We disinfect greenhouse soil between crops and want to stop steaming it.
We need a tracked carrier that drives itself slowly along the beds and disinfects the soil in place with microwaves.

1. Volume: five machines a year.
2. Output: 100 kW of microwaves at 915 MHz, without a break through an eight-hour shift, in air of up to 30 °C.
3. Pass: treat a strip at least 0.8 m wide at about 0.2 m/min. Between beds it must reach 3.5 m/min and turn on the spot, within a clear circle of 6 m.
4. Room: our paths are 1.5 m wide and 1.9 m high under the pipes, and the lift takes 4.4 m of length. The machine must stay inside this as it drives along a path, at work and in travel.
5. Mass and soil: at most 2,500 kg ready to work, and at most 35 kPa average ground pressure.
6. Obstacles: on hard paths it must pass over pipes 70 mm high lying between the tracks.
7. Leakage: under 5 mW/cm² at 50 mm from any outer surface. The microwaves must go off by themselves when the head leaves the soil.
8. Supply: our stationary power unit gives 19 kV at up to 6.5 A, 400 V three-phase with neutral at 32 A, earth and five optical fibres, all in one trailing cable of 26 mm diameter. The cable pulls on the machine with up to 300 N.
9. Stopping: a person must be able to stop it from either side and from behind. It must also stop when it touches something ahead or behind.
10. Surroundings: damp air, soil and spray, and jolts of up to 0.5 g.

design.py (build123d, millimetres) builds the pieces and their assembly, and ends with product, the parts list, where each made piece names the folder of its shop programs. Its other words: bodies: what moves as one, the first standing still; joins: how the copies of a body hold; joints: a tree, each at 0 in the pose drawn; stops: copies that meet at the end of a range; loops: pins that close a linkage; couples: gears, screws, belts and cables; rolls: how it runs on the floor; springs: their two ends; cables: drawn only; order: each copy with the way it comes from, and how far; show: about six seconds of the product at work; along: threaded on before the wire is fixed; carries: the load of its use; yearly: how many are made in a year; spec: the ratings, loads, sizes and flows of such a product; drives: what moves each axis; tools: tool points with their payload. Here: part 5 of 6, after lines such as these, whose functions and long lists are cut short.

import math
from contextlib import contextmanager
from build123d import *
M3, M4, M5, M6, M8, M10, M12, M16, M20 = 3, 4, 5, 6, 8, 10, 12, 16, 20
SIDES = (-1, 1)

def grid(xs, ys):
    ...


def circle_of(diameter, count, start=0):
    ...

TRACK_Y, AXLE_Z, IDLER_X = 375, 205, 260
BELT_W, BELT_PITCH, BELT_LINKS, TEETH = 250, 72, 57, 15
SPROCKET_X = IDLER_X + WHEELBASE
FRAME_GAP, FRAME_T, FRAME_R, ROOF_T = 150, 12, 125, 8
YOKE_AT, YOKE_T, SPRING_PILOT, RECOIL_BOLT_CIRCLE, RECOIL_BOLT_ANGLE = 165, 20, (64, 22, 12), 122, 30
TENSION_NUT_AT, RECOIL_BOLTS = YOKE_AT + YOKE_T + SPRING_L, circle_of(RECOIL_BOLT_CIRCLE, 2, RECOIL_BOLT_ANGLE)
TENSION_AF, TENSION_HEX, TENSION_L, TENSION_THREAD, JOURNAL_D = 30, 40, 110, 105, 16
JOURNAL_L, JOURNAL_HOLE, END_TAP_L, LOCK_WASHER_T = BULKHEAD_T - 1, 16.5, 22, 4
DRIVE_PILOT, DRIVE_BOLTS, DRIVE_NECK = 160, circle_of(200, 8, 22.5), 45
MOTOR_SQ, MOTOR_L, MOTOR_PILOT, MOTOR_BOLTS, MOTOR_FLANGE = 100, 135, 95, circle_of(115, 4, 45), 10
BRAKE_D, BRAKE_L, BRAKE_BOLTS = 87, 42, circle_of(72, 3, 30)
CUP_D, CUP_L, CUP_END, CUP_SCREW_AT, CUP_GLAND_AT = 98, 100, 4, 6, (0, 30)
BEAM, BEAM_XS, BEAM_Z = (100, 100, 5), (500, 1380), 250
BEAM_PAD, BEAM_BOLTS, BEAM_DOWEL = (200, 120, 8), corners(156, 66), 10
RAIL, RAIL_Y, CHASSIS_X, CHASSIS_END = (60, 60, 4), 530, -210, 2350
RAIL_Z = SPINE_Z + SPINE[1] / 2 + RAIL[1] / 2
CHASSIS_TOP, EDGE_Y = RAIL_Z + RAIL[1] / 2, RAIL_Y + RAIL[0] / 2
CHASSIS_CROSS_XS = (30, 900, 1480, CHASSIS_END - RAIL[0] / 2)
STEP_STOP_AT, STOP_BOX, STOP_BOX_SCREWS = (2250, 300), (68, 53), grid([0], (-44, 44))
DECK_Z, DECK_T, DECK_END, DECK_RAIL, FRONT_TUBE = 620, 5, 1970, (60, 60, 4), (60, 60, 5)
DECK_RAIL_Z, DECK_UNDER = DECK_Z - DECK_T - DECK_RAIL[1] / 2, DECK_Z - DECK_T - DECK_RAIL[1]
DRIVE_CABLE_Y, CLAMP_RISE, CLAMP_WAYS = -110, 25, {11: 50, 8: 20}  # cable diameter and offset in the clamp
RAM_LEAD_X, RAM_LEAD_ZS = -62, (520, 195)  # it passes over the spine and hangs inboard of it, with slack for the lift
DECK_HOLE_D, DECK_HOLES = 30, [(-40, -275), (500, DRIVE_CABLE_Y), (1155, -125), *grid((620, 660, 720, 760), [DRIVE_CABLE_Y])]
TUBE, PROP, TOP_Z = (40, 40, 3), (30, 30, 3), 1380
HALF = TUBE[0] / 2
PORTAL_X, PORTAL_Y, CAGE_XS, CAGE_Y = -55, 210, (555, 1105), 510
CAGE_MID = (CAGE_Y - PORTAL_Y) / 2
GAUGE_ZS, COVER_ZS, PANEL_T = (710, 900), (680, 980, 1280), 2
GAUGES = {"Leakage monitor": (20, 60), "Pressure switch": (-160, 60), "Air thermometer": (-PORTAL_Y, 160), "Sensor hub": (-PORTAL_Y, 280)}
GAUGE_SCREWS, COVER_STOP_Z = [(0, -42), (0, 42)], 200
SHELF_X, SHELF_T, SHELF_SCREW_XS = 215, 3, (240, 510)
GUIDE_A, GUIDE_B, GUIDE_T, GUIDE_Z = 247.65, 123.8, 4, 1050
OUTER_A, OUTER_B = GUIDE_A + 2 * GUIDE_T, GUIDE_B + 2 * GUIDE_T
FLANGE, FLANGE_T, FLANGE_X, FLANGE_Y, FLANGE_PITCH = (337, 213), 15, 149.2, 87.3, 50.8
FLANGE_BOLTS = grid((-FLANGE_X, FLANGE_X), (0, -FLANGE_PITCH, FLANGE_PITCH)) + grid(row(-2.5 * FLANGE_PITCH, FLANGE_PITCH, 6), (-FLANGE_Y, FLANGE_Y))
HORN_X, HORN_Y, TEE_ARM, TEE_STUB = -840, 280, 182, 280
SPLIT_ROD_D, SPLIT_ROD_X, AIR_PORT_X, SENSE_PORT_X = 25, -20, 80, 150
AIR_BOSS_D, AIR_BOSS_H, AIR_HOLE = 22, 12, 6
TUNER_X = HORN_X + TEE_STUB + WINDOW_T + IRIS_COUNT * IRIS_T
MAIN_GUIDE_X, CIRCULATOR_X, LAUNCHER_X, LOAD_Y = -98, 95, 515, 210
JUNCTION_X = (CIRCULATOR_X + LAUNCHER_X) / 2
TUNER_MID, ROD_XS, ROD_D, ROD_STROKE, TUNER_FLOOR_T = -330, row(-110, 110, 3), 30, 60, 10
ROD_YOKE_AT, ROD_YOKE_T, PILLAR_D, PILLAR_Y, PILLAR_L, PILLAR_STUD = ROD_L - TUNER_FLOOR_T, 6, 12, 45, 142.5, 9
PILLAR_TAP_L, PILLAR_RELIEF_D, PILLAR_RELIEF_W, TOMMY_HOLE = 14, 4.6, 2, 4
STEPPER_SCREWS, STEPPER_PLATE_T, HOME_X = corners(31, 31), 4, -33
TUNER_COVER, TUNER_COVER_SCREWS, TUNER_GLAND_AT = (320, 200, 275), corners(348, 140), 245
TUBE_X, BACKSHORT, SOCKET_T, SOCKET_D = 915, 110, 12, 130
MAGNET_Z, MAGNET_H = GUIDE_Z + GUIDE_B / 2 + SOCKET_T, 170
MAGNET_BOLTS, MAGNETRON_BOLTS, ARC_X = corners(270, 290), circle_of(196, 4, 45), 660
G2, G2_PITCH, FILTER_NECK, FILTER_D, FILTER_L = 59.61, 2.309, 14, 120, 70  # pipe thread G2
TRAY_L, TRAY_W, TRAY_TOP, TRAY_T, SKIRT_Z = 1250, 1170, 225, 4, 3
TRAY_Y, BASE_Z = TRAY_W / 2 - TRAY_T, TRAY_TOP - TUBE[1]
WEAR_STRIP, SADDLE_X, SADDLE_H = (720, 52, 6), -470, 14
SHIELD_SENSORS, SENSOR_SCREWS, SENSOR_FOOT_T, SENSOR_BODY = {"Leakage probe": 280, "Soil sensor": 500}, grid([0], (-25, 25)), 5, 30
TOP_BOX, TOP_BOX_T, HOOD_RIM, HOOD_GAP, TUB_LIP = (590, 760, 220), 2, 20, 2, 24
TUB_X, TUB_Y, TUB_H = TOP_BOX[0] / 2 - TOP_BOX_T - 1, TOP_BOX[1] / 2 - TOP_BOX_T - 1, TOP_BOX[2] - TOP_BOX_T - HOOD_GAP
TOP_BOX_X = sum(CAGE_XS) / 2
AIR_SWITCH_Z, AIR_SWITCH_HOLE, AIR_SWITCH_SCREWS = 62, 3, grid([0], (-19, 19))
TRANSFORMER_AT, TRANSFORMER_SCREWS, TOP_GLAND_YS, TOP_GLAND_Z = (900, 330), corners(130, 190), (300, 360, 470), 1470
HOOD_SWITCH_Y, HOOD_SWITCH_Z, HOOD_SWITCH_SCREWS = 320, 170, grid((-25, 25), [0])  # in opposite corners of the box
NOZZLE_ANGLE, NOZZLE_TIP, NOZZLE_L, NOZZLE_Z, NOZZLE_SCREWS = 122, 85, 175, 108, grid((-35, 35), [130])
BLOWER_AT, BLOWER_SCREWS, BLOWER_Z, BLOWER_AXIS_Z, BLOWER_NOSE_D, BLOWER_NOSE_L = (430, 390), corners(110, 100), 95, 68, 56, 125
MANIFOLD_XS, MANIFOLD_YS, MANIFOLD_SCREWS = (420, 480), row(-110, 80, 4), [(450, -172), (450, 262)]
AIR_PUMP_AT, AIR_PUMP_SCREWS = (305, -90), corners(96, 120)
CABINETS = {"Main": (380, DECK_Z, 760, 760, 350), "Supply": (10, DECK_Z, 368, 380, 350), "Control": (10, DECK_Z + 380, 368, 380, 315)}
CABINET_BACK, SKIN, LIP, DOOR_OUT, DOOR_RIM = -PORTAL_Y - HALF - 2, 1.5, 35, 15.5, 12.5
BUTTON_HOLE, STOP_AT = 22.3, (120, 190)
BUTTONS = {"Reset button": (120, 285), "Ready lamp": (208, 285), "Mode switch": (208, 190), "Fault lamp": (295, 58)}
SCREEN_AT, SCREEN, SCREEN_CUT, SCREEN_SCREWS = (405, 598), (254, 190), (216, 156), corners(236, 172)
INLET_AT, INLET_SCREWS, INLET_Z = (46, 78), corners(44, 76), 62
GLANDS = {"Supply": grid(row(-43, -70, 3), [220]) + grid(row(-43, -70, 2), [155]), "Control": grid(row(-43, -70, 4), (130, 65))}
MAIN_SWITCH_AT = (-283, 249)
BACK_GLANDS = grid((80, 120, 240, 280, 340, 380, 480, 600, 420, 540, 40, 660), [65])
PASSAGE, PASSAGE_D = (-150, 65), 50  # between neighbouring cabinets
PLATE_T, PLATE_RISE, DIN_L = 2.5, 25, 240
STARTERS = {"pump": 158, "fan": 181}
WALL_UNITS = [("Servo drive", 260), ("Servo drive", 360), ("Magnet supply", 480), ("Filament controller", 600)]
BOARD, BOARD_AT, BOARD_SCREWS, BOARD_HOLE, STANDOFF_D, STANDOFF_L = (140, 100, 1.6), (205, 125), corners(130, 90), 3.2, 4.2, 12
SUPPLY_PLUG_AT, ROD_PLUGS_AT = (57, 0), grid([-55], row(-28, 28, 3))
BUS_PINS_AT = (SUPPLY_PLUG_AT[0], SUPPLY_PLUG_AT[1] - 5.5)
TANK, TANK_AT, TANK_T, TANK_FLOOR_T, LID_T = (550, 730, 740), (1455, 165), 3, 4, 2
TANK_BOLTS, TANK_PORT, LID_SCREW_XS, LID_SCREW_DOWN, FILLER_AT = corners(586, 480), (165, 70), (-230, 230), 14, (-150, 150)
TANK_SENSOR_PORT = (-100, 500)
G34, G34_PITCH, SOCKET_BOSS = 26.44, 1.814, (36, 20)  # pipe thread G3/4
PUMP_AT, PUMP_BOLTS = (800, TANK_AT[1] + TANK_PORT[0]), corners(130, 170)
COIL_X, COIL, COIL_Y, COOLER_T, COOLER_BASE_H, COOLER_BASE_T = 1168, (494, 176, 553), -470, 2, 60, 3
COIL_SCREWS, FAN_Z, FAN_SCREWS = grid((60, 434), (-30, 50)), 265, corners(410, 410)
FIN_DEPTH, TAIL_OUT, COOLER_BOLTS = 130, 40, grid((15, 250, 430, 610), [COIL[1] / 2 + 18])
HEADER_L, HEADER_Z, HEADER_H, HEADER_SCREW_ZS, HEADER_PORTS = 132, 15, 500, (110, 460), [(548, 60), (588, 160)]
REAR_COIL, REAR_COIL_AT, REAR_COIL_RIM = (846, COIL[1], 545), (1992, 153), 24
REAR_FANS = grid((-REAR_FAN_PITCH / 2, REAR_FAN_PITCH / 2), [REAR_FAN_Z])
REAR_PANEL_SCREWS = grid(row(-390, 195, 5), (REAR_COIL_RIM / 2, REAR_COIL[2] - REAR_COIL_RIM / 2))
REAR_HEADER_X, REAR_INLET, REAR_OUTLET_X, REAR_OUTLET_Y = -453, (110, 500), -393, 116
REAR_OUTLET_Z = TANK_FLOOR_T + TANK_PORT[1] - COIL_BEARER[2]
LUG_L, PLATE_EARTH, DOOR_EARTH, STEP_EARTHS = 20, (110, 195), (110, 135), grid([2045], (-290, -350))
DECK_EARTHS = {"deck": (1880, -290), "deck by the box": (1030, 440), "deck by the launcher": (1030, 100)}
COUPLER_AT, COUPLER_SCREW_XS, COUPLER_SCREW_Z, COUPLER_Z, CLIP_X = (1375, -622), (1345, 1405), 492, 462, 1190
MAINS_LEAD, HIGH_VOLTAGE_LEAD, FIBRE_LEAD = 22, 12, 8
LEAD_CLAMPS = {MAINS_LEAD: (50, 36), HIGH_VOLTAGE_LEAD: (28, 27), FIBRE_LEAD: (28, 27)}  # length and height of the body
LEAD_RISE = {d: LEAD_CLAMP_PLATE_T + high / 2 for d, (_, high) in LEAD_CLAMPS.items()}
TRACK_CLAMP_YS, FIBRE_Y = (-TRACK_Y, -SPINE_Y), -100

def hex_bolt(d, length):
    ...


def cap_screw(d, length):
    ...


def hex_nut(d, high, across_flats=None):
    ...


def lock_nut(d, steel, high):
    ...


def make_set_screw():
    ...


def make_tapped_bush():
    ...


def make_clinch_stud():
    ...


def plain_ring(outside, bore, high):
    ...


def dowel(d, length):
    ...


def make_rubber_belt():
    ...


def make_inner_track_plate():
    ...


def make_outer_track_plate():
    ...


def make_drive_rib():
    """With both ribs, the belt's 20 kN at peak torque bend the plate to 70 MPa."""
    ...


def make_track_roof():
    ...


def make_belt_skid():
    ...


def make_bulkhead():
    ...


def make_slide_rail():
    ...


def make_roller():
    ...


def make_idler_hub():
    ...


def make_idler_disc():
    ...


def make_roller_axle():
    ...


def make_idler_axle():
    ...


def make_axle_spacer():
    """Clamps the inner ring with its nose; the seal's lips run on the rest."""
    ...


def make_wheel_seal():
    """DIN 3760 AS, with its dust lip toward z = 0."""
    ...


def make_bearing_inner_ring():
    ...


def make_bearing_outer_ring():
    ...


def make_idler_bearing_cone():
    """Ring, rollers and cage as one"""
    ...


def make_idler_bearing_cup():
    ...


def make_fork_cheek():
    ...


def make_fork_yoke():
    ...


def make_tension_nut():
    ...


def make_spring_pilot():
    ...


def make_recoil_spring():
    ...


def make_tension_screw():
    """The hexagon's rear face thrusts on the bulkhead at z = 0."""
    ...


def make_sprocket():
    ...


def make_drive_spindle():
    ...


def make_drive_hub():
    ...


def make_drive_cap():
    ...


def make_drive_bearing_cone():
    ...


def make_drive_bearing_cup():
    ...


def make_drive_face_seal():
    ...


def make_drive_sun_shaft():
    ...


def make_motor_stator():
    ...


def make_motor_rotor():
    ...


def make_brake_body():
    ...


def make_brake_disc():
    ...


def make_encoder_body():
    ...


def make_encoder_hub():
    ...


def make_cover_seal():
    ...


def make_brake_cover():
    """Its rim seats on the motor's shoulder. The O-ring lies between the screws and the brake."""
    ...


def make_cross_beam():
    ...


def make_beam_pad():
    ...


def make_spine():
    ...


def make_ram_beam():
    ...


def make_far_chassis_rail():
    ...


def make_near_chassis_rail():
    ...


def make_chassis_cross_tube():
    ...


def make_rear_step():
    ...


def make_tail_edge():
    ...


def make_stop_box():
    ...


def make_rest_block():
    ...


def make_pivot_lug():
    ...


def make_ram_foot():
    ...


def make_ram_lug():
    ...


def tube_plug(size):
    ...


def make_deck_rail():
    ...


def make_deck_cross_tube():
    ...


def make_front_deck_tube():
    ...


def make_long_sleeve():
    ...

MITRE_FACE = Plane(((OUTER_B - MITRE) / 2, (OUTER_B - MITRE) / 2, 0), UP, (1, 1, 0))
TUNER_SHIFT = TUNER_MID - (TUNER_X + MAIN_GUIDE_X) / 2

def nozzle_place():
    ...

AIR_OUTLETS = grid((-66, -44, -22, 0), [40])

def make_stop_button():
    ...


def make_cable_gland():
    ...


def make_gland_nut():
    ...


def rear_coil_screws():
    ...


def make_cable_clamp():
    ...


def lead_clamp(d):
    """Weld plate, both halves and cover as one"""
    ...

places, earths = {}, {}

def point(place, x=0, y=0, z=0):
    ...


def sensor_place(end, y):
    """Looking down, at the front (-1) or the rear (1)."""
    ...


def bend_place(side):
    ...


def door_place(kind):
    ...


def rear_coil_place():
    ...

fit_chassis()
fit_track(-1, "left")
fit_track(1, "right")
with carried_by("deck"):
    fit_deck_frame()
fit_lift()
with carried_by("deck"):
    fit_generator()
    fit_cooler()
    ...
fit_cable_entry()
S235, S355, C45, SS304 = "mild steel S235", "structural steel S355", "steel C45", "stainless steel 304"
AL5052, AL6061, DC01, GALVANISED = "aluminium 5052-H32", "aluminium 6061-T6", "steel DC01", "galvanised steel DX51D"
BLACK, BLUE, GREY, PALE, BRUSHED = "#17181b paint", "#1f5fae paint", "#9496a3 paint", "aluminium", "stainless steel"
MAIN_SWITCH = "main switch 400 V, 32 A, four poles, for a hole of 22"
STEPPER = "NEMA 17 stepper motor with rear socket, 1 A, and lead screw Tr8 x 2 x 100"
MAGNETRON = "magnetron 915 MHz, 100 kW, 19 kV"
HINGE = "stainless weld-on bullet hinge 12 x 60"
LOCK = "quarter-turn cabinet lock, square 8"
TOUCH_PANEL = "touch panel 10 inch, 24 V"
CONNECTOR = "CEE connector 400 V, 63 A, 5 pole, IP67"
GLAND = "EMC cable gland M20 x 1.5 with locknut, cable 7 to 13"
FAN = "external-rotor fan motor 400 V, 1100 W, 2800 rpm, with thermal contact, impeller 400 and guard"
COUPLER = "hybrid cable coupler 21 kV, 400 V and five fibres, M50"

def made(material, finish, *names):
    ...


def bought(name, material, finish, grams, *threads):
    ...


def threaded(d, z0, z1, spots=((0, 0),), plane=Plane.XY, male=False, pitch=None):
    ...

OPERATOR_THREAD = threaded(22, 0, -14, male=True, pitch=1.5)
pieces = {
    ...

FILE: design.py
    **made(S235, BLACK, "Front deck tube", "Deck plate", "Portal upright", "Portal bearer", "Portal head", "Near upright", "Far upright", "Cage bearer",
           "Near top rail", "Middle top rail", "Far top rail", "Cage cross tube", "Shelf", "Gauge plate", "Isolator post", "Post cap", "Sensor bracket",
           "Near tray tube", "Far tray tube", "Tray front tube", "Tray cross tube", "Diagonal foot", "Diagonal", "Lower post", "Upper post",
           "Tie", "Tie pad", "Horn prop", "Horn bracket", "Cross bar", "Top bar", "Short sleeve", "Long sleeve", "Tapped bush"),
    "Levelling foot": bought("all-steel machine foot with a stud M12, 80 long, and a pad of 60", "steel", "zinc steel", 110, threaded(M12, 0, -80, male=True)),
    "Frame plug": bought("ribbed tube plug 40 x 40", "LDPE", "black plastic", 9),
    **made(SS304, BRUSHED, "Base plate", "Side plate", "Wear strip", "Skirt choke", "Absorber chamber", "Chamber cap", "Rub bar", "Bumper", "Coupler bracket",
           "Guide pillar"),
    # The filling is all silicon carbide, as slate itself absorbs too little. It is poured in loose, and drawn as one block
    "Slate filling": bought("black silicon carbide chippings 20 to 40 mm, microwave absorber, 7 dB per 100 mm at 915 MHz", "ceramic SiC", "#3c4046 paint", 56000),
    "Safety edge": bought("rubber safety switching edge, 8k2, 1162 long", "rubber EPDM", "black rubber", 450),
    "Soil sensor": bought("ultrasonic safety distance sensor 24 V, 50 to 500 mm, IP67", "PBT", "black plastic", 90),
    "Leakage probe": bought("self-testing microwave leakage probe 915 MHz, 1 mW/cm2, 24 V, IP67", "PBT", "black plastic", 70),
    "Cable saddle": bought("screw-on cable saddle 9", "PA6", "black plastic", 7),

    **made(AL5052, PALE, "Plain flange", "Tapped flange", "Adjusting plate", "Mouth flange", "Horn face", "Horn flank", "Bend cheek", "Bend back",
           "Bend throat", "Tee floor", "Tee roof", "Tee front", "Tee corner", "Tuner floor", "Tuner roof", "Tuner wall", "Main guide floor",
           "Main guide roof", "Main guide wall", "Launcher floor", "Launcher roof", "Launcher wall", "Backshort", "Stepper plate", "Window frame",
           "Mouth shim", "Bracket shim"),
    "Mouth gasket": bought("knitted RF gasket frame 310 x 400, 10 wide, 4 thick", "stainless steel", "steel", 60),  # drawn as squeezed to 3
    **made(AL6061, PALE, "Air boss", "Choke bush"),
    **made(AL5052, "#3a3f42 paint", "Tuner cover", "Tuner cover front", "Tuner cover back"),
    **made("PTFE", "white plastic", "Window", "Chamber sole", "Choke sleeve"),
    **made("copper", "copper", "Splitting rod"),
    **made("brass C360", "brass", "Tuner rod", "Socket ring"),
    **made("brass C260", "brass", "Rod yoke"),
    "Air fitting": bought("push-in fitting M10, tube 14", "brass", "nickel-plated", 30, threaded(M10, 0, -10, male=True)),
    "Stepper body": bought(STEPPER, "steel", "black paint", 290, threaded(M3, 0, -4.5, STEPPER_SCREWS)),
    "Stepper screw": bought(STEPPER, SS304, "steel", 40, threaded(8, 3, 100, male=True, pitch=2)),
    "Stepper nut": bought(STEPPER, "brass", "brass", 14, threaded(8, -5, 10, pitch=2)),
    "Home sensor": bought("inductive proximity sensor M8 x 1, 24 V, NPN, 2 mm on all metals", "brass", "nickel-plated", 15, threaded(M8, 0, -7.5, male=True, pitch=1)),
    "Leakage monitor": bought("microwave leakage monitor 915 MHz, 5 mW/cm2, 24 V", "PC", "white plastic", 240),
    "Pressure switch": bought("air pressure switch 1 mbar, 24 V", "PC", "white plastic", 110),
    "Air thermometer": bought("air temperature transmitter 24 V", "PC", "white plastic", 100),
    "Sensor hub": bought("safety bus distribution box 24 V, IP67", "PC", "grey plastic", 160),
    "Power coupler": bought("dual directional coupler with detectors, WR-975, 60 dB", "aluminium", "black paint", 420),
    "Arc detector": bought("optical arc detector M12, 24 V", "brass", "nickel-plated", 80, threaded(M12, 0, -SOCKET_T, male=True)),
    "Circulator": bought("three-port circulator WR-975, 915 MHz, 100 kW, temperature-compensated", "aluminium", PALE, 68000),
    "Water load": bought("water load WR-975, 915 MHz, 100 kW", "aluminium", PALE, 16000, threaded(M10, 0, FLANGE_T, FLANGE_BOLTS)),
    "Electromagnet": bought("water-cooled electromagnet for a 100 kW magnetron, 60 V, 5 A", "copper and steel", "#3b5b7a paint", 76000,
                            threaded(M8, MAGNET_H, MAGNET_H - 20, MAGNETRON_BOLTS)),
    "Magnetron anode": bought(MAGNETRON, "copper", "copper", 9500),
    "Magnetron dome": bought(MAGNETRON, "ceramic", "white plastic", 700),
    "Magnetron stem": bought(MAGNETRON, "ceramic", "white plastic", 1100),
    "Magnetron gasket": bought("knitted RF gasket 112 x 150 x 2.5", "brass", "brass", 30),  # drawn as squeezed to 2
    **made(DC01, GREY, "Top box tub", "Top box near side", "Top box far side", "Stem guard", "Generator cover"),
    **made(S235, GREY, "Stem collar"),
    **made(AL5052, GREY, "Top box hood"),
    **made("PA12", "white plastic", "Cathode nozzle"),
    "Hood gasket": bought("self-adhesive conductive silicone RF gasket, 2.4 thick", "silicone", "grey rubber", 240),
    "Finger strip": bought("self-adhesive RF finger strip 8 x 4, 390 long", "copper", "tin", 8),  # drawn as squeezed to 3
    "Air switch": bought("air pressure switch 0.5 mbar, 24 V", "PC", "white plastic", 80, threaded(M5, 0, 9, AIR_SWITCH_SCREWS)),
    "Air filter": bought("water-repellent fine air filter G2, 100 m3/h", "PP", "light grey plastic", 210, threaded(G2, 0, FILTER_NECK, pitch=G2_PITCH)),
    "Hood switch": bought("inductive safety sensor 24 V, two channels, 8 mm on all metals", "PBT", "yellow plastic", 120),
    "Dome blower": bought("flanged blower 24 V, 40 W, 100 m3/h at 300 Pa", "aluminium", "black paint", 420,
                          threaded(G2, 48, 48 + FILTER_NECK, male=True, pitch=G2_PITCH)),
    "Filament transformer": bought("filament transformer 400 V to 12 V, 115 A, insulated for 25 kV, with RF chokes", "copper and steel", "#5a4630 paint", 17000),
    "Blower": bought("radial blower 230 V, 60 W, 100 m3/h", "aluminium", "dark grey paint", 1900,
                     threaded(G2, -32, -32 - FILTER_NECK, [(0, BLOWER_AXIS_Z)], Plane.XZ, male=True, pitch=G2_PITCH)),
    "Air pump": bought("diaphragm air pump 230 V, 60 W, with inlet filter and four outlets", "aluminium", "#8d9499 paint", 2400),
    "Water manifold": bought("twin water manifold G3/4, with valves, 24 V flow switches and Pt100 in the returns", SS304, BRUSHED, 5200),

    **made(SS304, BRUSHED, "Main shell", "Main floor", "Main roof", "Main door", "Supply shell", "Supply side", "Supply end", "Supply door",
           "Control shell", "Control side", "Control floor", "Control roof", "Control door"),
    **made(GALVANISED, "zinc steel", "Main mounting plate", "Supply mounting plate", "Control mounting plate"),
    **made("FR4", "green plastic", "Tuner board"),
    "Main seal": bought("self-adhesive EPDM foam door seal, 3 m", "foam", "black rubber", 30),
    "Supply seal": bought("self-adhesive EPDM foam door seal, 1.4 m", "foam", "black rubber", 14),
    "Control seal": bought("self-adhesive EPDM foam door seal, 1.4 m", "foam", "black rubber", 14),
    "Hinge pin half": bought(HINGE, SS304, BRUSHED, 30),
    "Hinge socket half": bought(HINGE, SS304, BRUSHED, 22),
    "Lock body": bought(LOCK, "zinc", "chrome", 30, threaded(22, 0, -16, male=True, pitch=1.5)),
    "Lock nut": bought(LOCK, "steel", "zinc steel", 6, threaded(22, 0, 4, pitch=1.5)),
    "Lock cam": bought(LOCK, "steel", "zinc steel", 32),
    "Stop button": bought("emergency stop button 22 mm, 40 mm head, twist release", "PA6", "#c0281e plastic", 35, OPERATOR_THREAD),
    "Stop disc": bought("emergency stop backing disc 90", "PA6", "#eba516 plastic", 10),
    "Reset button": bought("push button 22 mm, blue", "PA6", "#2f6fd0 plastic", 16, OPERATOR_THREAD),
    "Ready lamp": bought("pilot lamp 22 mm, 24 V LED, white", "PC", "white plastic", 16, OPERATOR_THREAD),
    "Fault lamp": bought("pilot lamp 22 mm, 24 V LED, red", "PC", "#b5554a plastic", 16, OPERATOR_THREAD),
    "Mode switch": bought("selector switch 22 mm, three positions", "PA6", "black plastic", 20, OPERATOR_THREAD),
    "Main switch": bought(MAIN_SWITCH, "PA6", "light grey plastic", 40, OPERATOR_THREAD),
    "Main switch body": bought(MAIN_SWITCH, "PA6 V0", "grey plastic", 150, threaded(22, 0, 14, pitch=1.5)),
    "Contact block": bought("fixing ring with two contact or lamp blocks, 22 mm, 24 V, 6 A", "PA6", "grey plastic", 30, threaded(22, 0, 14, pitch=1.5)),
    "Touch panel": bought(TOUCH_PANEL, "aluminium", "#8f9094 paint", 1300, threaded(M4, 0, 7.5, SCREEN_SCREWS)),
    "Touch screen": bought(TOUCH_PANEL, "glass", "#0c1220 plastic", 100),
    "Power inlet": bought("angled CEE inlet 400 V, 63 A, 5 pole, IP67", "PA6", "#c8282d plastic", 620, threaded(M5, 0, 12, INLET_SCREWS),
                          threaded(88, -125, -100, [(0, INLET_Z)], Plane.YZ, male=True, pitch=6)),
    "Connector collar": bought(CONNECTOR, "PA6", "#c8282d plastic", 480, threaded(88, -22, 0, pitch=6)),
    "Connector body": bought(CONNECTOR, "PA6", "#7d8490 plastic", 420),
    "Cable gland": bought(GLAND, "brass", "nickel-plated", 45, threaded(M20, 0, -8, male=True, pitch=1.5)),
    "Gland nut": bought(GLAND, "brass", "nickel-plated", 5, threaded(M20, 0, 3, pitch=1.5)),
    "Grommet": bought("rubber grommet for a hole of 50 in a wall of 5", "rubber EPDM", "black rubber", 6),
    "Deck grommet": bought("rubber grommet for a hole of 30 in a wall of 5", "rubber EPDM", "black rubber", 4),
    "Cable clip": bought("self-adhesive stand-off cable clamp, 12 and 5", "PA6", "white plastic", 9),
    "DIN rail": bought("top-hat rail EN 60715 35 x 7.5, 240 long", "steel", "zinc steel", 82),
    "Standoff": {"bought": f"STANDOFF M3x{STANDOFF_L}"},
    "Main breaker": bought("circuit breaker with residual current trip, 4 pole, 400 V, 25 A", "PA6 V0", "light grey plastic", 480),
    "Stop contactor": bought("safety contactor 400 V, 18 A, coil 24 V, with a 24 V pole", "PA6 V0", "dark grey plastic", 490),
    "Overload starter": bought("hybrid starter relay 400 V, 1.5 to 9 A, with overload and phase-loss trip, coil 24 V", "PA6 V0", "grey plastic", 220),
    "Terminal row": bought("24 double-level terminal blocks 4 mm2: 10 fused, 8 through, 6 earth", "PA6 V0", "grey plastic", 620),
    "Lift relay": bought("reversing relay 24 V, 10 A", "PA6 V0", "green plastic", 210),
    "Safety relay": bought("configurable safety relay 24 V, two channels, with safety bus and inputs for switching edges", "PA6 V0", "yellow plastic", 320),
    "Input module": bought("fieldbus input and output module 24 V, 16 channels", "PA6 V0", "light grey plastic", 300),
    "Controller": bought("programmable controller 24 V, with fieldbus", "PC-ABS V0", "dark grey plastic", 550),
    "Fibre converter": bought("fibre-optic converter 24 V, four channels", "PC-ABS V0", "dark grey plastic", 260),
    "Release transmitter": bought("fail-safe fibre interlock transmitter 24 V, with a 10 us arc input", "PC-ABS V0", "yellow plastic", 150),
    "Power supply": bought("rail power supply 400 V to 24 V, 20 A", "aluminium", PALE, 1500),
    "Servo drive": bought("servo drive 400 V, 3 A, 9 A peak, with brake output and safe torque off", "aluminium", "dark grey paint", 2300),
    "Magnet supply": bought("current supply 230 V to 60 V, 6 A", "aluminium", PALE, 3400),
    "Filament controller": bought("thyristor power controller 400 V, 10 A", "aluminium", "grey paint", 2600),

    **made(SS304, BLUE, "Tank floor", "Tank wall"),
    **made(SS304, "#23283a paint", "Tank lid"),
    **made(DC01, BLUE, "Cooler casing", "Header cover", "Header lid", "Rear cooler panel"),
    **made(S355, BLACK, "Rear cooler bearer"),
    **made(GALVANISED, "zinc steel", "Cooler base"),
    "Tank socket": bought("welding socket G3/4", SS304, BLUE, 75, threaded(G34, SOCKET_BOSS[1], 0, pitch=G34_PITCH)),
    "Hose nipple": bought("hose fitting G3/4, hose 19", "brass", "brass", 115, threaded(G34, 0, -14, male=True, pitch=G34_PITCH)),
    "Level switch": bought("level switch G3/4, 24 V", SS304, BRUSHED, 220, threaded(G34, 0, -14, male=True, pitch=G34_PITCH)),
    "Water thermometer": bought("temperature transmitter G3/4, 24 V, with a trip contact", SS304, BRUSHED, 190, threaded(G34, 0, -14, male=True, pitch=G34_PITCH)),
    "Filler cap": bought("vented push-in tank cap 100", "HDPE", "black plastic", 110),
    "Water pump": bought("multistage centrifugal pump 400 V, 0.75 kW, 50 L/min at 4 bar", SS304, "dark grey paint", 13500),
    "Cooler coil": bought("finned water coil 480 x 500, six rows", "aluminium and copper", "#a3a3a8 paint", 30000,
                          threaded(M6, 0, 10, COIL_SCREWS), threaded(M6, COIL[2], COIL[2] - 10, COIL_SCREWS),
                          *[threaded(M6, k * COIL[1] / 2, k * (COIL[1] / 2 - 8), grid([COIL[0] + 12], HEADER_SCREW_ZS), Plane.XZ) for k in SIDES]),
    "Rear cooler coil": bought("finned water coil 830 x 520, six rows", "aluminium and copper", "#a3a3a8 paint", 51000,
                               threaded(M6, 0, 10, rear_coil_screws()), threaded(M6, -REAR_COIL[1] / 2, 10 - REAR_COIL[1] / 2, REAR_PANEL_SCREWS, Plane.XZ)),
    "Fan frame": bought(FAN, "steel", "black paint", 8500),
    "Fan impeller": bought(FAN, "steel", "black paint", 1900),
    "Cable coupler": bought(COUPLER, "aluminium", "#9aa0a4 paint", 1900, threaded(50, 0, 18, male=True, pitch=1.5)),
    "Coupler nut": bought(COUPLER, "brass", "nickel-plated", 65, threaded(50, 0, 7, pitch=1.5)),
    "Cable cleat": bought("cable cleat 22 to 24", "PA6", "white plastic", 70),
    "Cable clamp": bought("weld-on cable clamp, four ways", "steel", BLACK, 350),  # its plate, inserts and cover as one
    **{f"Cable clamp {d}": bought(f"weld-on cable clamp DIN 3015-1, for a cable of {d}", "steel", BLACK, grams) for d, grams in zip(LEAD_CLAMPS, (120, 65, 65))},
    "Splice box": bought("fibre splice box IP66, 156 x 100 x 105", "PC", "#e4e4e6 plastic", 420),
}
for outside_screw in ("Button screw M6x10", "Button screw M5x8", "Button screw M5x10"):
    pieces[outside_screw].update(material="stainless steel A2", finish=BRUSHED)
pieces["Tension nut"]["threads"] = threaded(M20, 0, YOKE_T) + threaded(M12, 0, YOKE_T, RECOIL_BOLTS)
pieces["Tension screw"]["threads"] = threaded(M20, TENSION_HEX + TENSION_L, TENSION_HEX + TENSION_L - TENSION_THREAD, male=True)
pieces["Guide pillar"]["threads"] = threaded(M6, -PILLAR_STUD, -PILLAR_RELIEF_W, male=True)
pieces["Tuner floor"]["threads"] = threaded(M6, 0, TUNER_FLOOR_T, grid([TUNER_SHIFT + x for x in ROD_XS], (-PILLAR_Y, PILLAR_Y)))


# ---------------------------------------------------------------- cables and hoses

cables = []


def lead(d, *way, finish="black rubber", radius=None):
    """A cable along corner points, each rounded. A body's name among them says what carries the points after it."""
    body, spots = "deck", []
    for item in way:
        if isinstance(item, str):
            body = item
        else:
            spots.append((body, Vector(*item)))
    legs = [b - a for (_, a), (_, b) in zip(spots, spots[1:])]
    through = [(*spots[0], legs[0])]
    for k, (body, corner) in enumerate(spots[1:-1]):
        before, after = legs[k:k + 2]
        room = min(before.length * (0.49 if k else 0.95), after.length * (0.49 if k < len(legs) - 2 else 0.95))
        reach = min(max((radius or 4 * d) * math.tan(math.radians(before.get_angle(after)) / 2), 2 * d), room)
        through += [(body, corner - before.normalized() * reach, before), (body, corner + after.normalized() * reach, after)]
    through.append((*spots[-1], legs[-1]))
    cables.append({"d": d, "finish": finish, "through": [[b, [round(v, 1) for v in p], [round(v, 3) for v in w.normalized()]] for b, p, w in through]})


WIRE_Y = CABINET_BACK - 60  # the plane of the switchgear's terminals
GLAND_Z = DECK_Z + BACK_GLANDS[0][1]
FLOOR_Z = DECK_Z + 16  # cables that lie along the deck
LOOP_BEHIND, LOOP_W, LOOP_DROPS = 70, 50, {"Main": 200, "Control": 90}  # slack of the leads to the doors
# To the stop button and the other controls: the terminal's x, and the loop's inset, top and end
BUTTON_LEADS = [(255, 28, 1185, 1230), (268, 14, 1202, 1320), (160, 21, 1195, 1285), (172, 35, 1160, 1165), (184, 42, 1150, 1120)]


def side_gland(kind, k, out):
    """From inside a small cabinet through its k-th gland, to a corner so far in front of the wall."""
    (x, z, *_), (u, v) = CABINETS[kind], GLANDS[kind][k]
    return (x + 42, CABINET_BACK + u, z + v), (x - out, CABINET_BACK + u, z + v)


def back_gland(k, z, y):
    """Down from a terminal at z in the main cabinet, through its k-th gland, to a corner at y."""
    x = CABINETS["Main"][0] + BACK_GLANDS[k][0]
    return (x, WIRE_Y - 30, z), (x, WIRE_Y - 30, GLAND_Z), (x, y, GLAND_Z)


def from_safety_relay(k):
    """From the safety relay's k-th terminal through the grommet into the main cabinet."""
    u, v = circle_of(26, 4, 45)[k]
    y, z = CABINET_BACK + PASSAGE[0] + u, CABINETS["Control"][1] + PASSAGE[1] + v
    return (256 + 11 * k, WIRE_Y - 12, 1235), (256 + 11 * k, WIRE_Y - 12, 1190), (300, y, z), (430 + 12 * k, y, z)


def from_controller(side):
    """From the controller round the wall units into the supply cabinet, on the near (-1) or far (1) side of the grommet."""
    x, y = 962 + 6 * side, CABINET_BACK + PASSAGE[0] + 17.5 * side
    return (x, -325, 1170), (x, -325, 1135), (1050, y, 1090), (1050, y, GLAND_Z), (345, y, GLAND_Z)


def starter_x(load):
    return CABINETS["Supply"][0] + STARTERS[load]


def from_starter(load, k, out):
    """Down from a starter through the supply cabinet's k-th gland."""
    x, (inside, outside) = starter_x(load), side_gland("Supply", k, out)
    return (x, inside[1], 850), (x, inside[1], 808), inside, outside


def board_plug(spot):
    """From a plug of the tuner board to a corner in front of it."""
    x, z = (corner + middle + offset for corner, middle, offset in zip(CABINETS["Control"], BOARD_AT, spot))
    y = CABINET_BACK - SKIN - PLATE_RISE + PLATE_T - STANDOFF_L - BOARD[2] - 9
    return (x, y, z), (x, y - 50, z)


def door_loop(kind, inset, top, end):
    """A hanging loop, so far in from the cabinet's hinge side, that pays out as the door opens: down from top, and up to the door at end"""
    x, _, width, _, depth = CABINETS[kind]
    x, y, low = x + width - inset, CABINET_BACK - depth + LOOP_BEHIND, top - LOOP_DROPS[kind]
    return (x, y + LOOP_W, top), (x, y + LOOP_W, low), f"{kind.lower()} door", (x, y, low), (x, y, end)


def lay_supply():
    x, y = COUPLER_AT
    lead(26, "chassis", (x, y, COUPLER_Z - 215), (x, y, 150), (1580, -720, 14), (1850, -1150, 14), finish="dark grey rubber", radius=200)
    rail_y = -EDGE_Y - LEAD_RISE[MAINS_LEAD]
    lead(MAINS_LEAD, "chassis", (x - 42, y + 10, 440), (1270, -584, 470), (1120, -584, 470), (930, -584, 445),
         "deck", (720, rail_y, DECK_RAIL_Z), (-110, rail_y, DECK_RAIL_Z), (-285, -615, 560),
         (-285, -630, 372), (-500, -640, 372), (-470, -644, 698), "supply door", (-339, -644, 698), radius=90)
    tube_x, z = CHASSIS_CROSS_XS[2], CHASSIS_TOP + LEAD_RISE[HIGH_VOLTAGE_LEAD]  # it crosses the track on top of this tube
    lead(HIGH_VOLTAGE_LEAD, "chassis", (x, y, 480), (x, y, z), (tube_x, -480, z), (tube_x, DECK_HOLES[2][1], z),
         "deck", (*DECK_HOLES[2], z), (*DECK_HOLES[2], 690), (1162, 200, 1050), (1162, 170, 1440),
         (1220, TOP_GLAND_YS[0], TOP_GLAND_Z), (972, TOP_GLAND_YS[0], TOP_GLAND_Z), finish="#5a2020 rubber")
    lead(FIBRE_LEAD, "chassis", (x + 43, y + 5, 440), (1500, -572, 480), (2090, -572, 480), (2090, -572, 560), (2090, -510, 560))
    tube_x, z = CHASSIS_CROSS_XS[-1], CHASSIS_TOP - RAIL[1] - LEAD_RISE[FIBRE_LEAD]
    lead(FIBRE_LEAD, *back_gland(1, 1170, -110), (*DECK_HOLES[1], z), "chassis", (800, FIBRE_Y, z), (tube_x, FIBRE_Y, z), (tube_x, -430, z), (2255, -575, 415),
         (2285, -560, 800), (2185, -480, 800), (2170, -460, 619), radius=45)
    lead(7, (1141, -566, 925), (1390, -580, 765), (1780, -563.5, 715), radius=400)  # elastic cord, and the red sling that steadies the coupler
    lead(7, (1141, -560, 945), (x, -592, 780), "chassis", (x + 14, y - 10, 480), finish="#d4563f plastic")

def lay_earth():
    colour = "green and yellow plastic"
    to = {name: (point(lug, LUG_L + 30, 0, 3), point(lug, LUG_L, 0, 3)) for name, lug in earths.items()}
    x, y = COUPLER_AT
    lead(5, "supply door", (65, -582, 698), (65, -555, 698), (335, -555, 698), (335, -545, 870), "deck", (335, -450, 870), (290, -400, 800),
         *to["Supply"], finish=colour)  # it twists along the hinge, and has more slack than the live cores
    lead(4, "supply door", (56, -582, 707), (56, -555, 707), (190, -565, 725), *to["door"], finish=colour)
    way = CABINET_BACK + PASSAGE[0], GLAND_Z + 17
    lead(5, (95, WIRE_Y, 700), (95, WIRE_Y, 665), (300, *way), (560, *way), *to["Main"], finish=colour)
    lead(5, *reversed(to["top box"]), (1090, 120, 1250), (1090, 100, 1090), *to["anode"], finish=colour)  # the anode current's way to the cable's screen
    lead(5, "chassis", (x + 43, y + 5, 425), (1500, -566, 465), (1990, -566, 465), (1990, -566, 530), *to["chassis"], finish=colour)
    lead(5, "chassis", *reversed(to["strap"]), (2000, DECK_EARTHS["deck"][1], 650), "deck", *to["deck"], finish=colour)
    # Top box and launcher each have a bond of their own to the deck, so that no single joint leaves them live.
    lead(5, *reversed(to["box bond"]), (1075, 400, 1000), (1080, 440, 700), *to["deck by the box"], finish=colour)
    lead(5, *reversed(to["launcher"]), (1080, 140, 700), *to["deck by the launcher"], finish=colour)
    lead(5, *reversed(to["screen"]), (1085, TOP_GLAND_YS[0], TOP_GLAND_Z - 9), (TOP_BOX_X + TUB_X - 8, TOP_GLAND_YS[0], TOP_GLAND_Z - 9), finish=colour)
    lead(4, *reversed(to["hood lead"]), (720, -120, 1420), (600, -110, 1500), (600, -60, 1560), *to["hood"], finish=colour)


def lay_cabinet_wiring():
    grey, blue = "grey rubber", "#24408e rubber"
    y, z = CABINET_BACK + MAIN_SWITCH_AT[0], DECK_Z + MAIN_SWITCH_AT[1]
    lead(12, "supply door", (56, -582, 698), (56, -540, 698), (325, -540, 698), "deck", (315, -445, 770), (50, y, 770), (50, y, z - 28))
    lead(12, (50, y, z + 28), (50, y, z + 85), (120, -420, z + 85), (120, -400, 810), (120, WIRE_Y, 810), (120, WIRE_Y, 855))
    for a, b in ((135, 212), (228, 280)):  # breaker and the two contactors, in series
        lead(8, (a, WIRE_Y, 945), (a, WIRE_Y, 975), (b, WIRE_Y, 975), (b, WIRE_Y, 945))
    lead(8, (262, WIRE_Y, 855), (262, WIRE_Y, 825), (225, WIRE_Y, 790), (225, WIRE_Y, 760))
    lead(8, (100, WIRE_Y, 945), (100, WIRE_Y, 980), (100, -365, 980), (100, -365, 795), (140, WIRE_Y, 795), (140, WIRE_Y, 760))  # protected, but past the contactors
    lead(6, (225, WIRE_Y, 700), (225, WIRE_Y, 665), (275, WIRE_Y, 665), (275, WIRE_Y, 690), finish=blue)
    passage_y = CABINET_BACK + PASSAGE[0]
    for k, ((u, v), (_, x)) in enumerate(zip(circle_of(19, 6), WALL_UNITS)):  # 400 V to the drives, the magnet supply and the filament controller
        x, tap, y, z = x + CABINETS["Main"][0], 150 + 12 * k, passage_y + u, GLAND_Z + v
        lead(8, (tap, WIRE_Y, 700), (tap, WIRE_Y, 660), (300, y, z), (x, y, z), (x, y, 810))
    for tap, x, (u, v), finish in zip((198, 210), (560, 575), circle_of(19, 6)[4:], ("black rubber", blue)):  # 400 V to the 24 V supply, 24 V back
        y, z = passage_y + u, GLAND_Z + v
        lead(8, (tap, WIRE_Y, 700), (tap, WIRE_Y, 660), (300, y, z), (x, y, z), (x, y, 1050), (x + 75, WIRE_Y, 1110), (x + 75, WIRE_Y, 1157.5), finish=finish)
    lead(6, (680, WIRE_Y, 1282.5), (680, WIRE_Y, 1320), (850, WIRE_Y, 1320), (850, WIRE_Y, 1270), finish=blue)
    lead(6, (520, WIRE_Y, 1270), (520, WIRE_Y, 1340), (880, WIRE_Y, 1340), (880, WIRE_Y, 1270), finish=grey)
    for k, (_, x) in enumerate(WALL_UNITS):  # fieldbus
        x, port = x + CABINETS["Main"][0], 880 + 22 * k
        lead(6, (port, WIRE_Y, 1170), (port, WIRE_Y, 1120), (x, -340, 1055), (x, -340, 1010), finish=grey)
    lead(8, (858, WIRE_Y, 1170), (858, WIRE_Y, 1135), (700, -420, 1100), (470, passage_y, 1065), (320, passage_y, 1065), (320, -330, 1170),
         (203, -280, 1195), (203, -280, 1235), finish=grey)  # 24 V and fieldbus to the input module
    lead(7, *from_safety_relay(3), (440, passage_y, GLAND_Z), (330, passage_y, GLAND_Z), (330, -330, 800), (287, WIRE_Y, 820), (287, WIRE_Y, 855), finish=grey)  # coils
    lead(6, *from_safety_relay(0), (570, WIRE_Y - 30, 1120), (570, WIRE_Y - 30, 1170), finish=grey)  # the 19 kV release
    lead(3, (575, WIRE_Y, 1270), (575, WIRE_Y, 1295), (575, -375, 1295), (505, -375, 1120), (504, WIRE_Y - 30, 1085), finish="#d96a1b plastic")  # and its fibre
    lead(5, (252, -310, 855), (252, -310, 830), (220, -310, 830), (220, -310, 855), finish=grey)
    lead(6, (210, WIRE_Y, 760), (210, WIRE_Y, 855), finish=blue)  # the lift relay's 24 V, through both contactors
    lead(6, (228, -310, 945), (228, -310, 975), (280, -310, 975), (280, -310, 945), finish=blue)
    lead(6, (275, -310, 855), (275, -310, 770), finish=blue)
    pump, fan = (starter_x(load) for load in STARTERS)
    for x in (pump, fan):  # from their fused ways to the starters
        lead(8, (x, WIRE_Y, 760), (x, WIRE_Y, 790), (x, -385, 790), (x, -385, 985), (x, -335, 985), (x, -335, 950))
    lead(7, *from_controller(-1), (290, -400, 660), (290, -310, 660), (290, -310, 690), finish=grey)  # the lift relay's coils, and the ram's Hall pulses
    lead(6, *from_controller(1), (315, -365, 715), (315, -330, 785), (fan + 30, -312, 785), (fan, -312, 815), (fan, -312, 850), finish=grey)  # the starters' coils and trip contacts
    lead(3, (fan, -312, 950), (fan, -312, 965), (pump, -312, 965), (pump, -312, 950), finish=grey)
    lead(6, (260, WIRE_Y, 1335), (260, WIRE_Y, 1360), (190, WIRE_Y, 1360), (190, WIRE_Y, 1335), finish=blue)
    lead(6, (668, WIRE_Y, 1157.5), (668, WIRE_Y, 1120), (640, -440, 1090), (450, passage_y, 1080), (300, passage_y, 1080),
         *reversed(board_plug(SUPPLY_PLUG_AT)), finish=blue)  # 24 V to the tuner board
    lead(5, (195, -304, 1235), (195, -304, 1205), (210, -325, 1120), *reversed(board_plug(BUS_PINS_AT)), finish=grey)  # the fieldbus goes on, and ends there
    lead(6, (965, WIRE_Y, 1270), (965, WIRE_Y, 1310), *door_loop("Main", 55, 1310, 1218), (950, -560, 1218), (892, -560, 1218), finish=grey)
    for spot, (tap, inset, top, end) in zip([STOP_AT, *BUTTONS.values()], BUTTON_LEADS):
        x, y, z = point(door_place("Control"), *spot, -SKIN - 45)
        down = [(x - 40, y + 30, end), (x - 40, y + 30, z)] * (spot == BUTTONS["Fault lamp"])
        lead(5, (tap, -310, 1235), (tap, -310, top + 10), *door_loop("Control", inset, top, end), *down, (x, y + 30, z), (x, y, z), finish=grey)


def lay_drive_cables():
    for side, k in zip(SIDES, (2, 4)):
        power, signal = back_gland(k, 810, DRIVE_CABLE_Y), back_gland(k + 1, 810, DRIVE_CABLE_Y)
        motor_y = TRACK_Y - FRAME_GAP / 2 - DRIVE_NECK
        socket_y, cup_y = side * (motor_y - 100), side * (motor_y - MOTOR_L - BRAKE_L - 2)
        y, v, z, cup_z = side * CLAMP_WAYS[11], -side * CLAMP_WAYS[8], BEAM_Z + BEAM[1] / 2 + CLAMP_RISE, AXLE_Z + side * CUP_GLAND_AT[1]
        lead(11, *power, (*power[-1][:2], 440), "chassis", (900, y, 270), (1200, y, z), (1490, y, z), (1560, socket_y, AXLE_Z),
             (SPROCKET_X - 82, socket_y, AXLE_Z), finish="#d96a1b rubber")
        lead(8, *signal, (*signal[-1][:2], 430), "chassis", (900, v, 260), (1200, v, z), (1490, v, z), (1620, v, cup_z), (SPROCKET_X, v, cup_z),
             (SPROCKET_X, cup_y, cup_z))
    high, low = RAM_LEAD_ZS
    lead(9, (280, WIRE_Y, 770), (280, WIRE_Y, 805), (200, -400, 825), *side_gland("Supply", 2, 60), (-50, -415, 720), (*DECK_HOLES[0], 680),
         (*DECK_HOLES[0], high), (RAM_LEAD_X, DRIVE_CABLE_Y, high), "chassis", (RAM_LEAD_X, DRIVE_CABLE_Y, low), "ram", (-130, DRIVE_CABLE_Y, low), (-130, -33, low))
    lead(9, *from_starter("pump", 0, 115), (-105, -275, FLOOR_Z), (-105, -100, FLOOR_Z), (400, 240, FLOOR_Z),
         (560, 330, 780), (670, 330, 780))  # pump
    lead(9, *from_starter("fan", 1, 130), (-120, -345, FLOOR_Z), (-120, -172, FLOOR_Z), (1158, -172, FLOOR_Z),
         (1158, -228, FLOOR_Z), (1415, -225, FLOOR_Z), (1415, -225, 945), (1415, -290, 945))  # fan
    near, far = (rear_coil_place() * Pos(x, REAR_COIL[1] / 2 + COOLER_T + 82, z) for x, z in REAR_FANS)  # and on from motor to motor
    x, _, z = point(near)
    lead(9, (1467, -298, z), (x, -298, z), point(near, -55))
    lead(9, point(near, 55), point(far, -55))
    lead(8, (85, -285, 745), *side_gland("Supply", 3, 100), (-90, -275, FLOOR_Z + 12), (-90, -140, FLOOR_Z + 12), (60, 300, FLOOR_Z + 12),
         (60, 320, 1451), (395, 320, 1451))  # blower
    lead(8, (85, -300, 735), *side_gland("Supply", 4, 110), (-100, -345, FLOOR_Z + 24), (-100, -155, FLOOR_Z + 24), (50, -155, FLOOR_Z + 24),
         (50, -155, 1490), (305, -120, 1510), (305, -120, 1461))  # air pump
    for k, x in enumerate(ROD_XS):
        x, gland = x + TUNER_MID, side_gland("Control", 5 - 2 * k, 70)
        z = GUIDE_Z - GUIDE_B / 2 - TUNER_FLOOR_T - TUNER_GLAND_AT
        lead(7, *board_plug(ROD_PLUGS_AT[k]), *gland, (-60, gland[1][1], z + 40), (x, -260, z), (x, 0, z), (x, 0, z + 52.5))
        lead(3, (x + HOME_X, 0, z + 70.5), (x + HOME_X, 0, z + 55), (x - 8, 0, z + 55))


def lay_generator_cables():
    lead(9, *back_gland(6, 810, -176), (860, -180, 1200), (860, -150, 1200))  # magnet
    y = TOP_GLAND_YS[1]
    lead(9, *back_gland(7, 810, -160), (1140, -100, GLAND_Z), (1140, y + 40, 760), (1140, y + 40, 1395), (1230, y + 20, 1400),
         (1230, y, TOP_GLAND_Z), (972, y, TOP_GLAND_Z))
    y = TOP_GLAND_YS[2]
    z, front_y, air_z = TOP_Z + HOOD_SWITCH_Z, CAGE_MID - HOOD_SWITCH_Y, TOP_Z + AIR_SWITCH_Z
    lead(7, *from_safety_relay(1), (920, -470, 1060), *back_gland(9, 1060, -140), (1075, -40, 660), (1100, 385, 660), (1135, y - 30, 720),
         (1150, y - 30, 1390), (1195, y - 15, 1400), (1195, y, TOP_GLAND_Z), (1085, y, TOP_GLAND_Z), (1085, y, z - 10))  # both hood switches and the air switch
    lead(5, (1085, y - 15, z + 5), (1085, -180, z + 5), (1000, -210, air_z), (TOP_BOX_X + 29, -210, air_z))
    lead(5, (TOP_BOX_X - 29, -210, air_z), (660, -210, air_z), (575, front_y, air_z + 30), (575, front_y, z - 10))
    lead(7, (690, WIRE_Y, 1157.5), (690, WIRE_Y, 1125), *back_gland(8, 1090, -150), (TUBE_X, 150, 900), (TUBE_X, 150, GUIDE_Z - 57))  # dome blower
    for z, r in ((1493, 22), (1527, 13)):  # both filament leads, at cathode potential
        lead(14, (900, 210, z), (900, 150, z), (TUBE_X, 80, z), (TUBE_X, r, z), finish="#a03a2a rubber")
    lead(7, (580, WIRE_Y, 1170), (580, WIRE_Y, 1135), *back_gland(0, 1100, -176), (ARC_X, -172, 900), (ARC_X, -172, 1215), (ARC_X, 0, 1215), (ARC_X, 0, MAGNET_Z + 40))
    y, z, head = TANK_SENSOR_PORT[0], DECK_Z + TANK_FLOOR_T + TANK_SENSOR_PORT[1], TANK[0] / 2 + SOCKET_BOSS[1] + 28
    lead(7, (955, WIRE_Y, 1170), (955, WIRE_Y, 1135), *back_gland(11, 1100, -165), (1145, -165, 760), (1145, -165, z), (TANK_AT[0] - head, 0, z),
         (TANK_AT[0] - head, TANK_AT[1] + y - 15, z))  # level switch and water thermometer
    lead(5, (1145, -165, z - 40), (1145, -215, z), (TANK_AT[0] + head, -215, z), (TANK_AT[0] + head, TANK_AT[1] - y - 15, z))
    targets = [((-50, -275, 1235), (-12, -245, 1290), (-12, -120, 1290), (26, 0, 1235), (26, 0, 1166)),  # power coupler
               ((-50, -345, 1300), (10, -60, 1300), (120, 60, 1500), (330, 60, 1475), (402, 60, 1475)),  # flow switches
               ((-50, -415, 980), (-97, -290, 865), (-97, -178, 865)),  # pressure switch
               ((-50, -485, 940), (-150, -300, 800), (-150, -90, 865), (-97, -60, 865), (-97, -8, 865))]  # leakage monitor
    for k, (tap, target) in enumerate(zip((105, 117, 129, 252), targets)):  # the monitor ends on the safety relay
        lead(7, (tap, WIRE_Y, 1235), (tap, WIRE_Y, 1190), *side_gland("Control", 2 * k, 60), *target)


def lay_safety_cables():
    x, (thermometer, hub) = PORTAL_X - HALF - 22, (sum(GAUGE_ZS) / 2 + GAUGES[piece][1] for piece in ("Air thermometer", "Sensor hub"))
    lead(9, (270, -345, 1235), (270, -345, 1190), *side_gland("Control", 7, 107), (x, -330, hub + 15), (x, -PORTAL_Y - 20, hub + 15))
    lead(5, (x, -PORTAL_Y - 20, hub - 15), (x, -260, hub - 15), (x, -260, thermometer), (x, -PORTAL_Y - 18, thermometer))
    y, z = HALF - TRAY_Y + 11, TRAY_TOP + 6
    lead(9, (x - 20, -PORTAL_Y, hub - 15), (-175, -PORTAL_Y, hub - 15), (-175, -380, 720), (-290, -510, 640), (-300, -510, 270), (-420, y, z),
         (HORN_X + SADDLE_X - 12, y, z), (-1385, y, 244), (-1538, y, 218))  # along the tray to the bumper's edge
    probe, soil = SHIELD_SENSORS.values()
    for end in SIDES:  # and from sensor to sensor
        def beside(y, way, out=0):
            return point(sensor_place(end, y + way * (SENSOR_BODY / 2 + out)), z=22)

        feed = [(-1345, y + 6, 238), (-1400, -480, 262), (-1425, -480, 195), (-1450, -560, 190)] if end < 0 else [(-300, -518, 300), (-230, -570, 250)]
        lead(5, *feed, beside(-soil, -1, 45), beside(-soil, -1))
        for side in SIDES:
            lead(5, beside(side * soil, -side), beside(side * probe, side))
        past_ram = [(-300, -200, 205), (-300, 200, 205)] * (end > 0)
        lead(5, beside(-probe, 1), beside(-probe, 1, 40), *past_ram, beside(probe, -1, 40), beside(probe, -1))
    y, z, half, (step_x, step_y) = CAGE_Y + HALF + PANEL_T + 22, COVER_ZS[1] + COVER_STOP_Z, STOP_BOX[0] / 2, STEP_STOP_AT
    lead(7, *from_safety_relay(2), *back_gland(10, 1000, -150), (450, 100, 660), (490, y, 645),
         (740, y, 645), (740, y, z), (TOP_BOX_X - half, y, z))  # far stop button
    lead(7, (TOP_BOX_X + half, y, z), (920, y, z), (920, y - 10, FLOOR_Z), (1780, y - 10, DECK_Z + 5), (2010, y - 10, DECK_Z + 5),
         "chassis", (2060, y - 10, 550), (2150, step_y, 535), (step_x - half, step_y, 535))  # under the rear cooler to the rear stop button
    lead(5, "chassis", (step_x + half, step_y, 535), (CHASSIS_END + 12, step_y, 535), (CHASSIS_END + 12, step_y, RAIL_Z + 12))  # tail edge


def lay_hoses():
    # The water takes up to 37 kW from anode, load, circulator and magnet through the side cooler and then the rear one, back to the tank.
    # The tank feeds the anode. Above 43 C there the controller turns the anode current down;
    # the thermometer's trip contact at 45 C, a return at 65 C or a low level shuts the 19 kV off.
    # Each hose is pushed over its tail and clamped there; it is drawn to the tail's mouth
    air, water = "#8c93a3 plastic", "#1d2c55 rubber"
    outlets = [(AIR_PUMP_AT[0] - 60, AIR_PUMP_AT[1] + y, TOP_Z + SHELF_T + z) for y, z in AIR_OUTLETS]

    def from_air_pump(k, z):
        _, y, top = outlets[k]
        return outlets[k], (170, y, top), (80, y, z)

    for side, k in zip(SIDES, (0, 3)):
        fitting = bend_place(side) * MITRE_FACE.location
        lead(14, *from_air_pump(k, 1270), (-700, side * 15, 1270), (HORN_X, side * 60, 1285), (HORN_X, side * 280, 1235),
             point(fitting, z=75), point(fitting, z=AIR_BOSS_H + 28), finish=air, radius=150)
    tip, x = GUIDE_Z + OUTER_B / 2 + AIR_BOSS_H + 28, (TUNER_X + MAIN_GUIDE_X) / 2 + SENSE_PORT_X
    lead(14, (x, 0, tip), (x, 0, 1215), (x, -195, 1215), (-185, -195, 1000), (-108, -160, 922), (-108, -160, 899))  # to the pressure switch
    for k, x in ((1, HORN_X + AIR_PORT_X), (2, (TUNER_X + MAIN_GUIDE_X) / 2 + AIR_PORT_X)):
        lead(14, *from_air_pump(k, 1250), (x, 0, 1250), (x, 0, tip), radius=90)
    x, y, z = BLOWER_AT[0] + BLOWER_NOSE_L, BLOWER_AT[1], TOP_Z + SHELF_T + BLOWER_Z
    turning = (TUBE_X + y / math.tan(math.radians(NOZZLE_ANGLE)), y, TOP_Z + TOP_BOX_T + NOZZLE_Z)
    lead(BLOWER_NOSE_D, (x, y, z), turning, point(nozzle_place(), z=NOZZLE_L), finish=air, radius=175)  # the cathode's air
    tail, (flow, back), (magnet, anode, load, main) = TOP_Z + SHELF_T + 15, MANIFOLD_XS, MANIFOLD_YS
    for x, z in ((flow, MAGNET_Z + 66), (back, MAGNET_Z + 116)):
        lead(20, (x, magnet, tail), (x, magnet, z), (TUBE_X - 170, magnet, z), finish=water)
    for x, z, y in ((flow, 1265, 22), (back, 1300, -22)):
        head = MAGNET_Z + MAGNET_H + 32
        lead(20, (x, anode, tail), (x, anode, z), (640, y, z), (740, y, head), (TUBE_X - 110, y, head), finish=water)
    fore, aft, y = JUNCTION_X - 40, JUNCTION_X + 40, LOAD_Y + 260  # circulator and load, in series
    lead(20, (flow, load, tail), (flow, load, 1315), (aft, 0, 1275), (aft, 0, GUIDE_Z + 165), finish=water)
    lead(20, (fore, 0, GUIDE_Z + 165), (fore, 0, 1300), (fore, y, 1300), (fore, y, GUIDE_Z + 115), finish=water)
    lead(20, (aft, y, GUIDE_Z + 115), (aft, y, 1300), (back, load, 1300), (back, load, tail), finish=water)
    (x, y), z, wall = PUMP_AT, DECK_Z + TANK_FLOOR_T + TANK_PORT[1], TANK[0] / 2 + SOCKET_BOSS[1] + 42
    lead(26, (TANK_AT[0] - wall, y, z), (x + 195, y, z), finish=water)
    lead(26, (x + 70, y, DECK_Z + 190), (x + 70, y, 1225), (flow, main, 1225), (flow, main, tail), finish=water)
    (x0, z0), (x1, z1) = [(COIL_X + u, DECK_Z + COOLER_BASE_H + v) for u, v in HEADER_PORTS]
    port_y, return_y = COIL_Y + COIL[1] / 2 + TAIL_OUT, TANK_AT[1] - TANK_PORT[0]
    lead(26, (back, main, tail), (back, main, 1265), (660, 215, 1265), (660, 215, 860), (1156, -60, 860), (1156, -255, z0), (x0, -255, z0), (x0, port_y, z0),
         finish=water, radius=82)
    inlet, outlet = point(rear_coil_place(), REAR_HEADER_X, *REAR_INLET), point(rear_coil_place(), REAR_OUTLET_X, REAR_OUTLET_Y, REAR_OUTLET_Z)
    lead(26, (x1, port_y, z1), (x1, -235, z1), (x1, *inlet[1:]), inlet, finish=water)
    lead(26, outlet, (outlet[0], return_y, z), (TANK_AT[0] + wall, return_y, z), finish=water)


lay_supply()
lay_earth()
lay_cabinet_wiring()
lay_drive_cables()
lay_generator_cables()
lay_safety_cables()
lay_hoses()


def driven(distance):
    """Both sprockets turn as far as the belts must run."""
    angle = -360 * distance / (TEETH * BELT_PITCH)
    return {"roll": distance, "left sprocket": angle, "right sprocket": angle}


def placed(piece, part):
    return [place * part for place in places[piece]]


if __name__ == "__main__":
    assembly = Compound(children=[
        *placed("Ram beam", make_ram_beam()),  # Ram beam
        *placed("Ram foot", make_ram_foot()),  # Ram foot
        *placed("Spine", make_spine()),  # Spine
        *placed("Pivot lug", make_pivot_lug()),  # Pivot lug
        *placed("Cross beam", make_cross_beam()),  # Cross beam
        *placed("Beam pad", make_beam_pad()),  # Beam pad
        *placed("Cable clamp", make_cable_clamp()),  # Cable clamp
        *placed("Cable clamp 8", lead_clamp(FIBRE_LEAD)),  # Cable clamp 8
        *placed("Cable clamp 12", lead_clamp(HIGH_VOLTAGE_LEAD)),  # Cable clamp 12
        *placed("Cable clamp 22", lead_clamp(MAINS_LEAD)),  # Cable clamp 22
        *placed("Chassis cross tube", make_chassis_cross_tube()),  # Chassis cross tube
        *placed("Near chassis rail", make_near_chassis_rail()),  # Near chassis rail
        *placed("Far chassis rail", make_far_chassis_rail()),  # Far chassis rail
        *placed("Tapped bush", make_tapped_bush()),  # Tapped bush
        *placed("Rear step", make_rear_step()),  # Rear step
        *placed("Clinch stud", make_clinch_stud()),  # Clinch stud
        *placed("Rest block", make_rest_block()),  # Rest block
        *placed("Tail edge", make_tail_edge()),  # Tail edge
        *placed("Stop box", make_stop_box()),  # Stop box
        *placed("Lock nut M5", lock_nut(M5, 4.7, 6.2)),  # Lock nut M5
        *placed("Stop button", make_stop_button()),  # Stop button
        *placed("Rail plug", tube_plug(RAIL)),  # Rail plug
        *placed("Inner track plate", make_inner_track_plate()),  # Inner track plate
        *placed("Slide rail", make_slide_rail()),  # Slide rail
        *placed("Drive rib", make_drive_rib()),  # Drive rib
        *placed("Track roof", make_track_roof()),  # Track roof
        *placed("Bulkhead", make_bulkhead()),  # Bulkhead
        *placed("Outer track plate", make_outer_track_plate()),  # Outer track plate
        *placed("Belt skid", make_belt_skid()),  # Belt skid
        *placed("Dowel 10x24", dowel(BEAM_DOWEL, 24)),  # Dowel 10x24
        *placed("Fork yoke", make_fork_yoke()),  # Fork yoke
        *placed("Spring pilot", make_spring_pilot()),  # Spring pilot
        *placed("Fork cheek", make_fork_cheek()),  # Fork cheek
        *placed("Recoil spring", make_recoil_spring()),  # Recoil spring
        *placed("Tension nut", make_tension_nut()),  # Tension nut
        *placed("Cap screw M12x240", cap_screw(M12, 240)),  # Cap screw M12x240
        *placed("Thin nut M12", hex_nut(M12, 6)),  # Thin nut M12
        *placed("Idler hub", make_idler_hub()),  # Idler hub
        *placed("Idler disc", make_idler_disc()),  # Idler disc
        *placed("Idler axle", make_idler_axle()),  # Idler axle
        *placed("Idler bearing cone", make_idler_bearing_cone()),  # Idler bearing cone
        *placed("Idler bearing cup", make_idler_bearing_cup()),  # Idler bearing cup
        *placed("Axle spacer", make_axle_spacer()),  # Axle spacer
        *placed("Wheel seal", make_wheel_seal()),  # Wheel seal
        *placed("Tension screw", make_tension_screw()),  # Tension screw
        *placed("Cap screw M12x25", cap_screw(M12, 25)),  # Cap screw M12x25
        *placed("Heavy washer", plain_ring(23, 8.4, LOCK_WASHER_T)),  # Heavy washer
        *placed("Bolt M8x16", hex_bolt(M8, 16)),  # Bolt M8x16
        *placed("Drive spindle", make_drive_spindle()),  # Drive spindle
        *placed("Drive hub", make_drive_hub()),  # Drive hub
        *placed("Drive sun shaft", make_drive_sun_shaft()),  # Drive sun shaft
        *placed("Drive cap", make_drive_cap()),  # Drive cap
        *placed("Drive face seal", make_drive_face_seal()),  # Drive face seal
        *placed("Drive bearing cone", make_drive_bearing_cone()),  # Drive bearing cone
        *placed("Drive bearing cup", make_drive_bearing_cup()),  # Drive bearing cup
        *placed("Bolt M12x30", hex_bolt(M12, 30)),  # Bolt M12x30
        *placed("Sprocket", make_sprocket()),  # Sprocket
        *placed("Cap screw M12x40", cap_screw(M12, 40)),  # Cap screw M12x40
        *placed("Motor stator", make_motor_stator()),  # Motor stator
        *placed("Motor rotor", make_motor_rotor()),  # Motor rotor
        *placed("Cap screw M8x25", cap_screw(M8, 25)),  # Cap screw M8x25
        *placed("Brake body", make_brake_body()),  # Brake body
        *placed("Brake disc", make_brake_disc()),  # Brake disc
        *placed("Cap screw M4x50", cap_screw(M4, 50)),  # Cap screw M4x50
        *placed("Encoder body", make_encoder_body()),  # Encoder body
        *placed("Encoder hub", make_encoder_hub()),  # Encoder hub
        *placed("Set screw", make_set_screw()),  # Set screw
        *placed("Cap screw M3x8", cap_screw(M3, 8)),  # Cap screw M3x8
        *placed("Brake cover", make_brake_cover()),  # Brake cover
        *placed("Cover seal", make_cover_seal()),  # Cover seal
        *placed("Cable gland", make_cable_gland()),  # Cable gland
        *placed("Gland nut", make_gland_nut()),  # Gland nut
        *placed("Cap screw M4x10", cap_screw(M4, 10)),  # Cap screw M4x10
        *placed("Roller", make_roller()),  # Roller
        *placed("Roller axle", make_roller_axle()),  # Roller axle
        *placed("Bearing inner ring", make_bearing_inner_ring()),  # Bearing inner ring
        *placed("Bearing outer ring", make_bearing_outer_ring()),  # Bearing outer ring
        *placed("Rubber belt", make_rubber_belt()),  # Rubber belt
        *placed("Bolt M12x20", hex_bolt(M12, 20)),  # Bolt M12x20
        *placed("Deck rail", make_deck_rail()),  # Deck rail
        *placed("Front deck tube", make_front_deck_tube()),  # Front deck tube
        *placed("Deck cross tube", make_deck_cross_tube()),  # Deck cross tube
        *placed("Long sleeve", make_long_sleeve()),  # Long sleeve
        *placed("Ram lug", make_ram_lug()),  # Ram lug
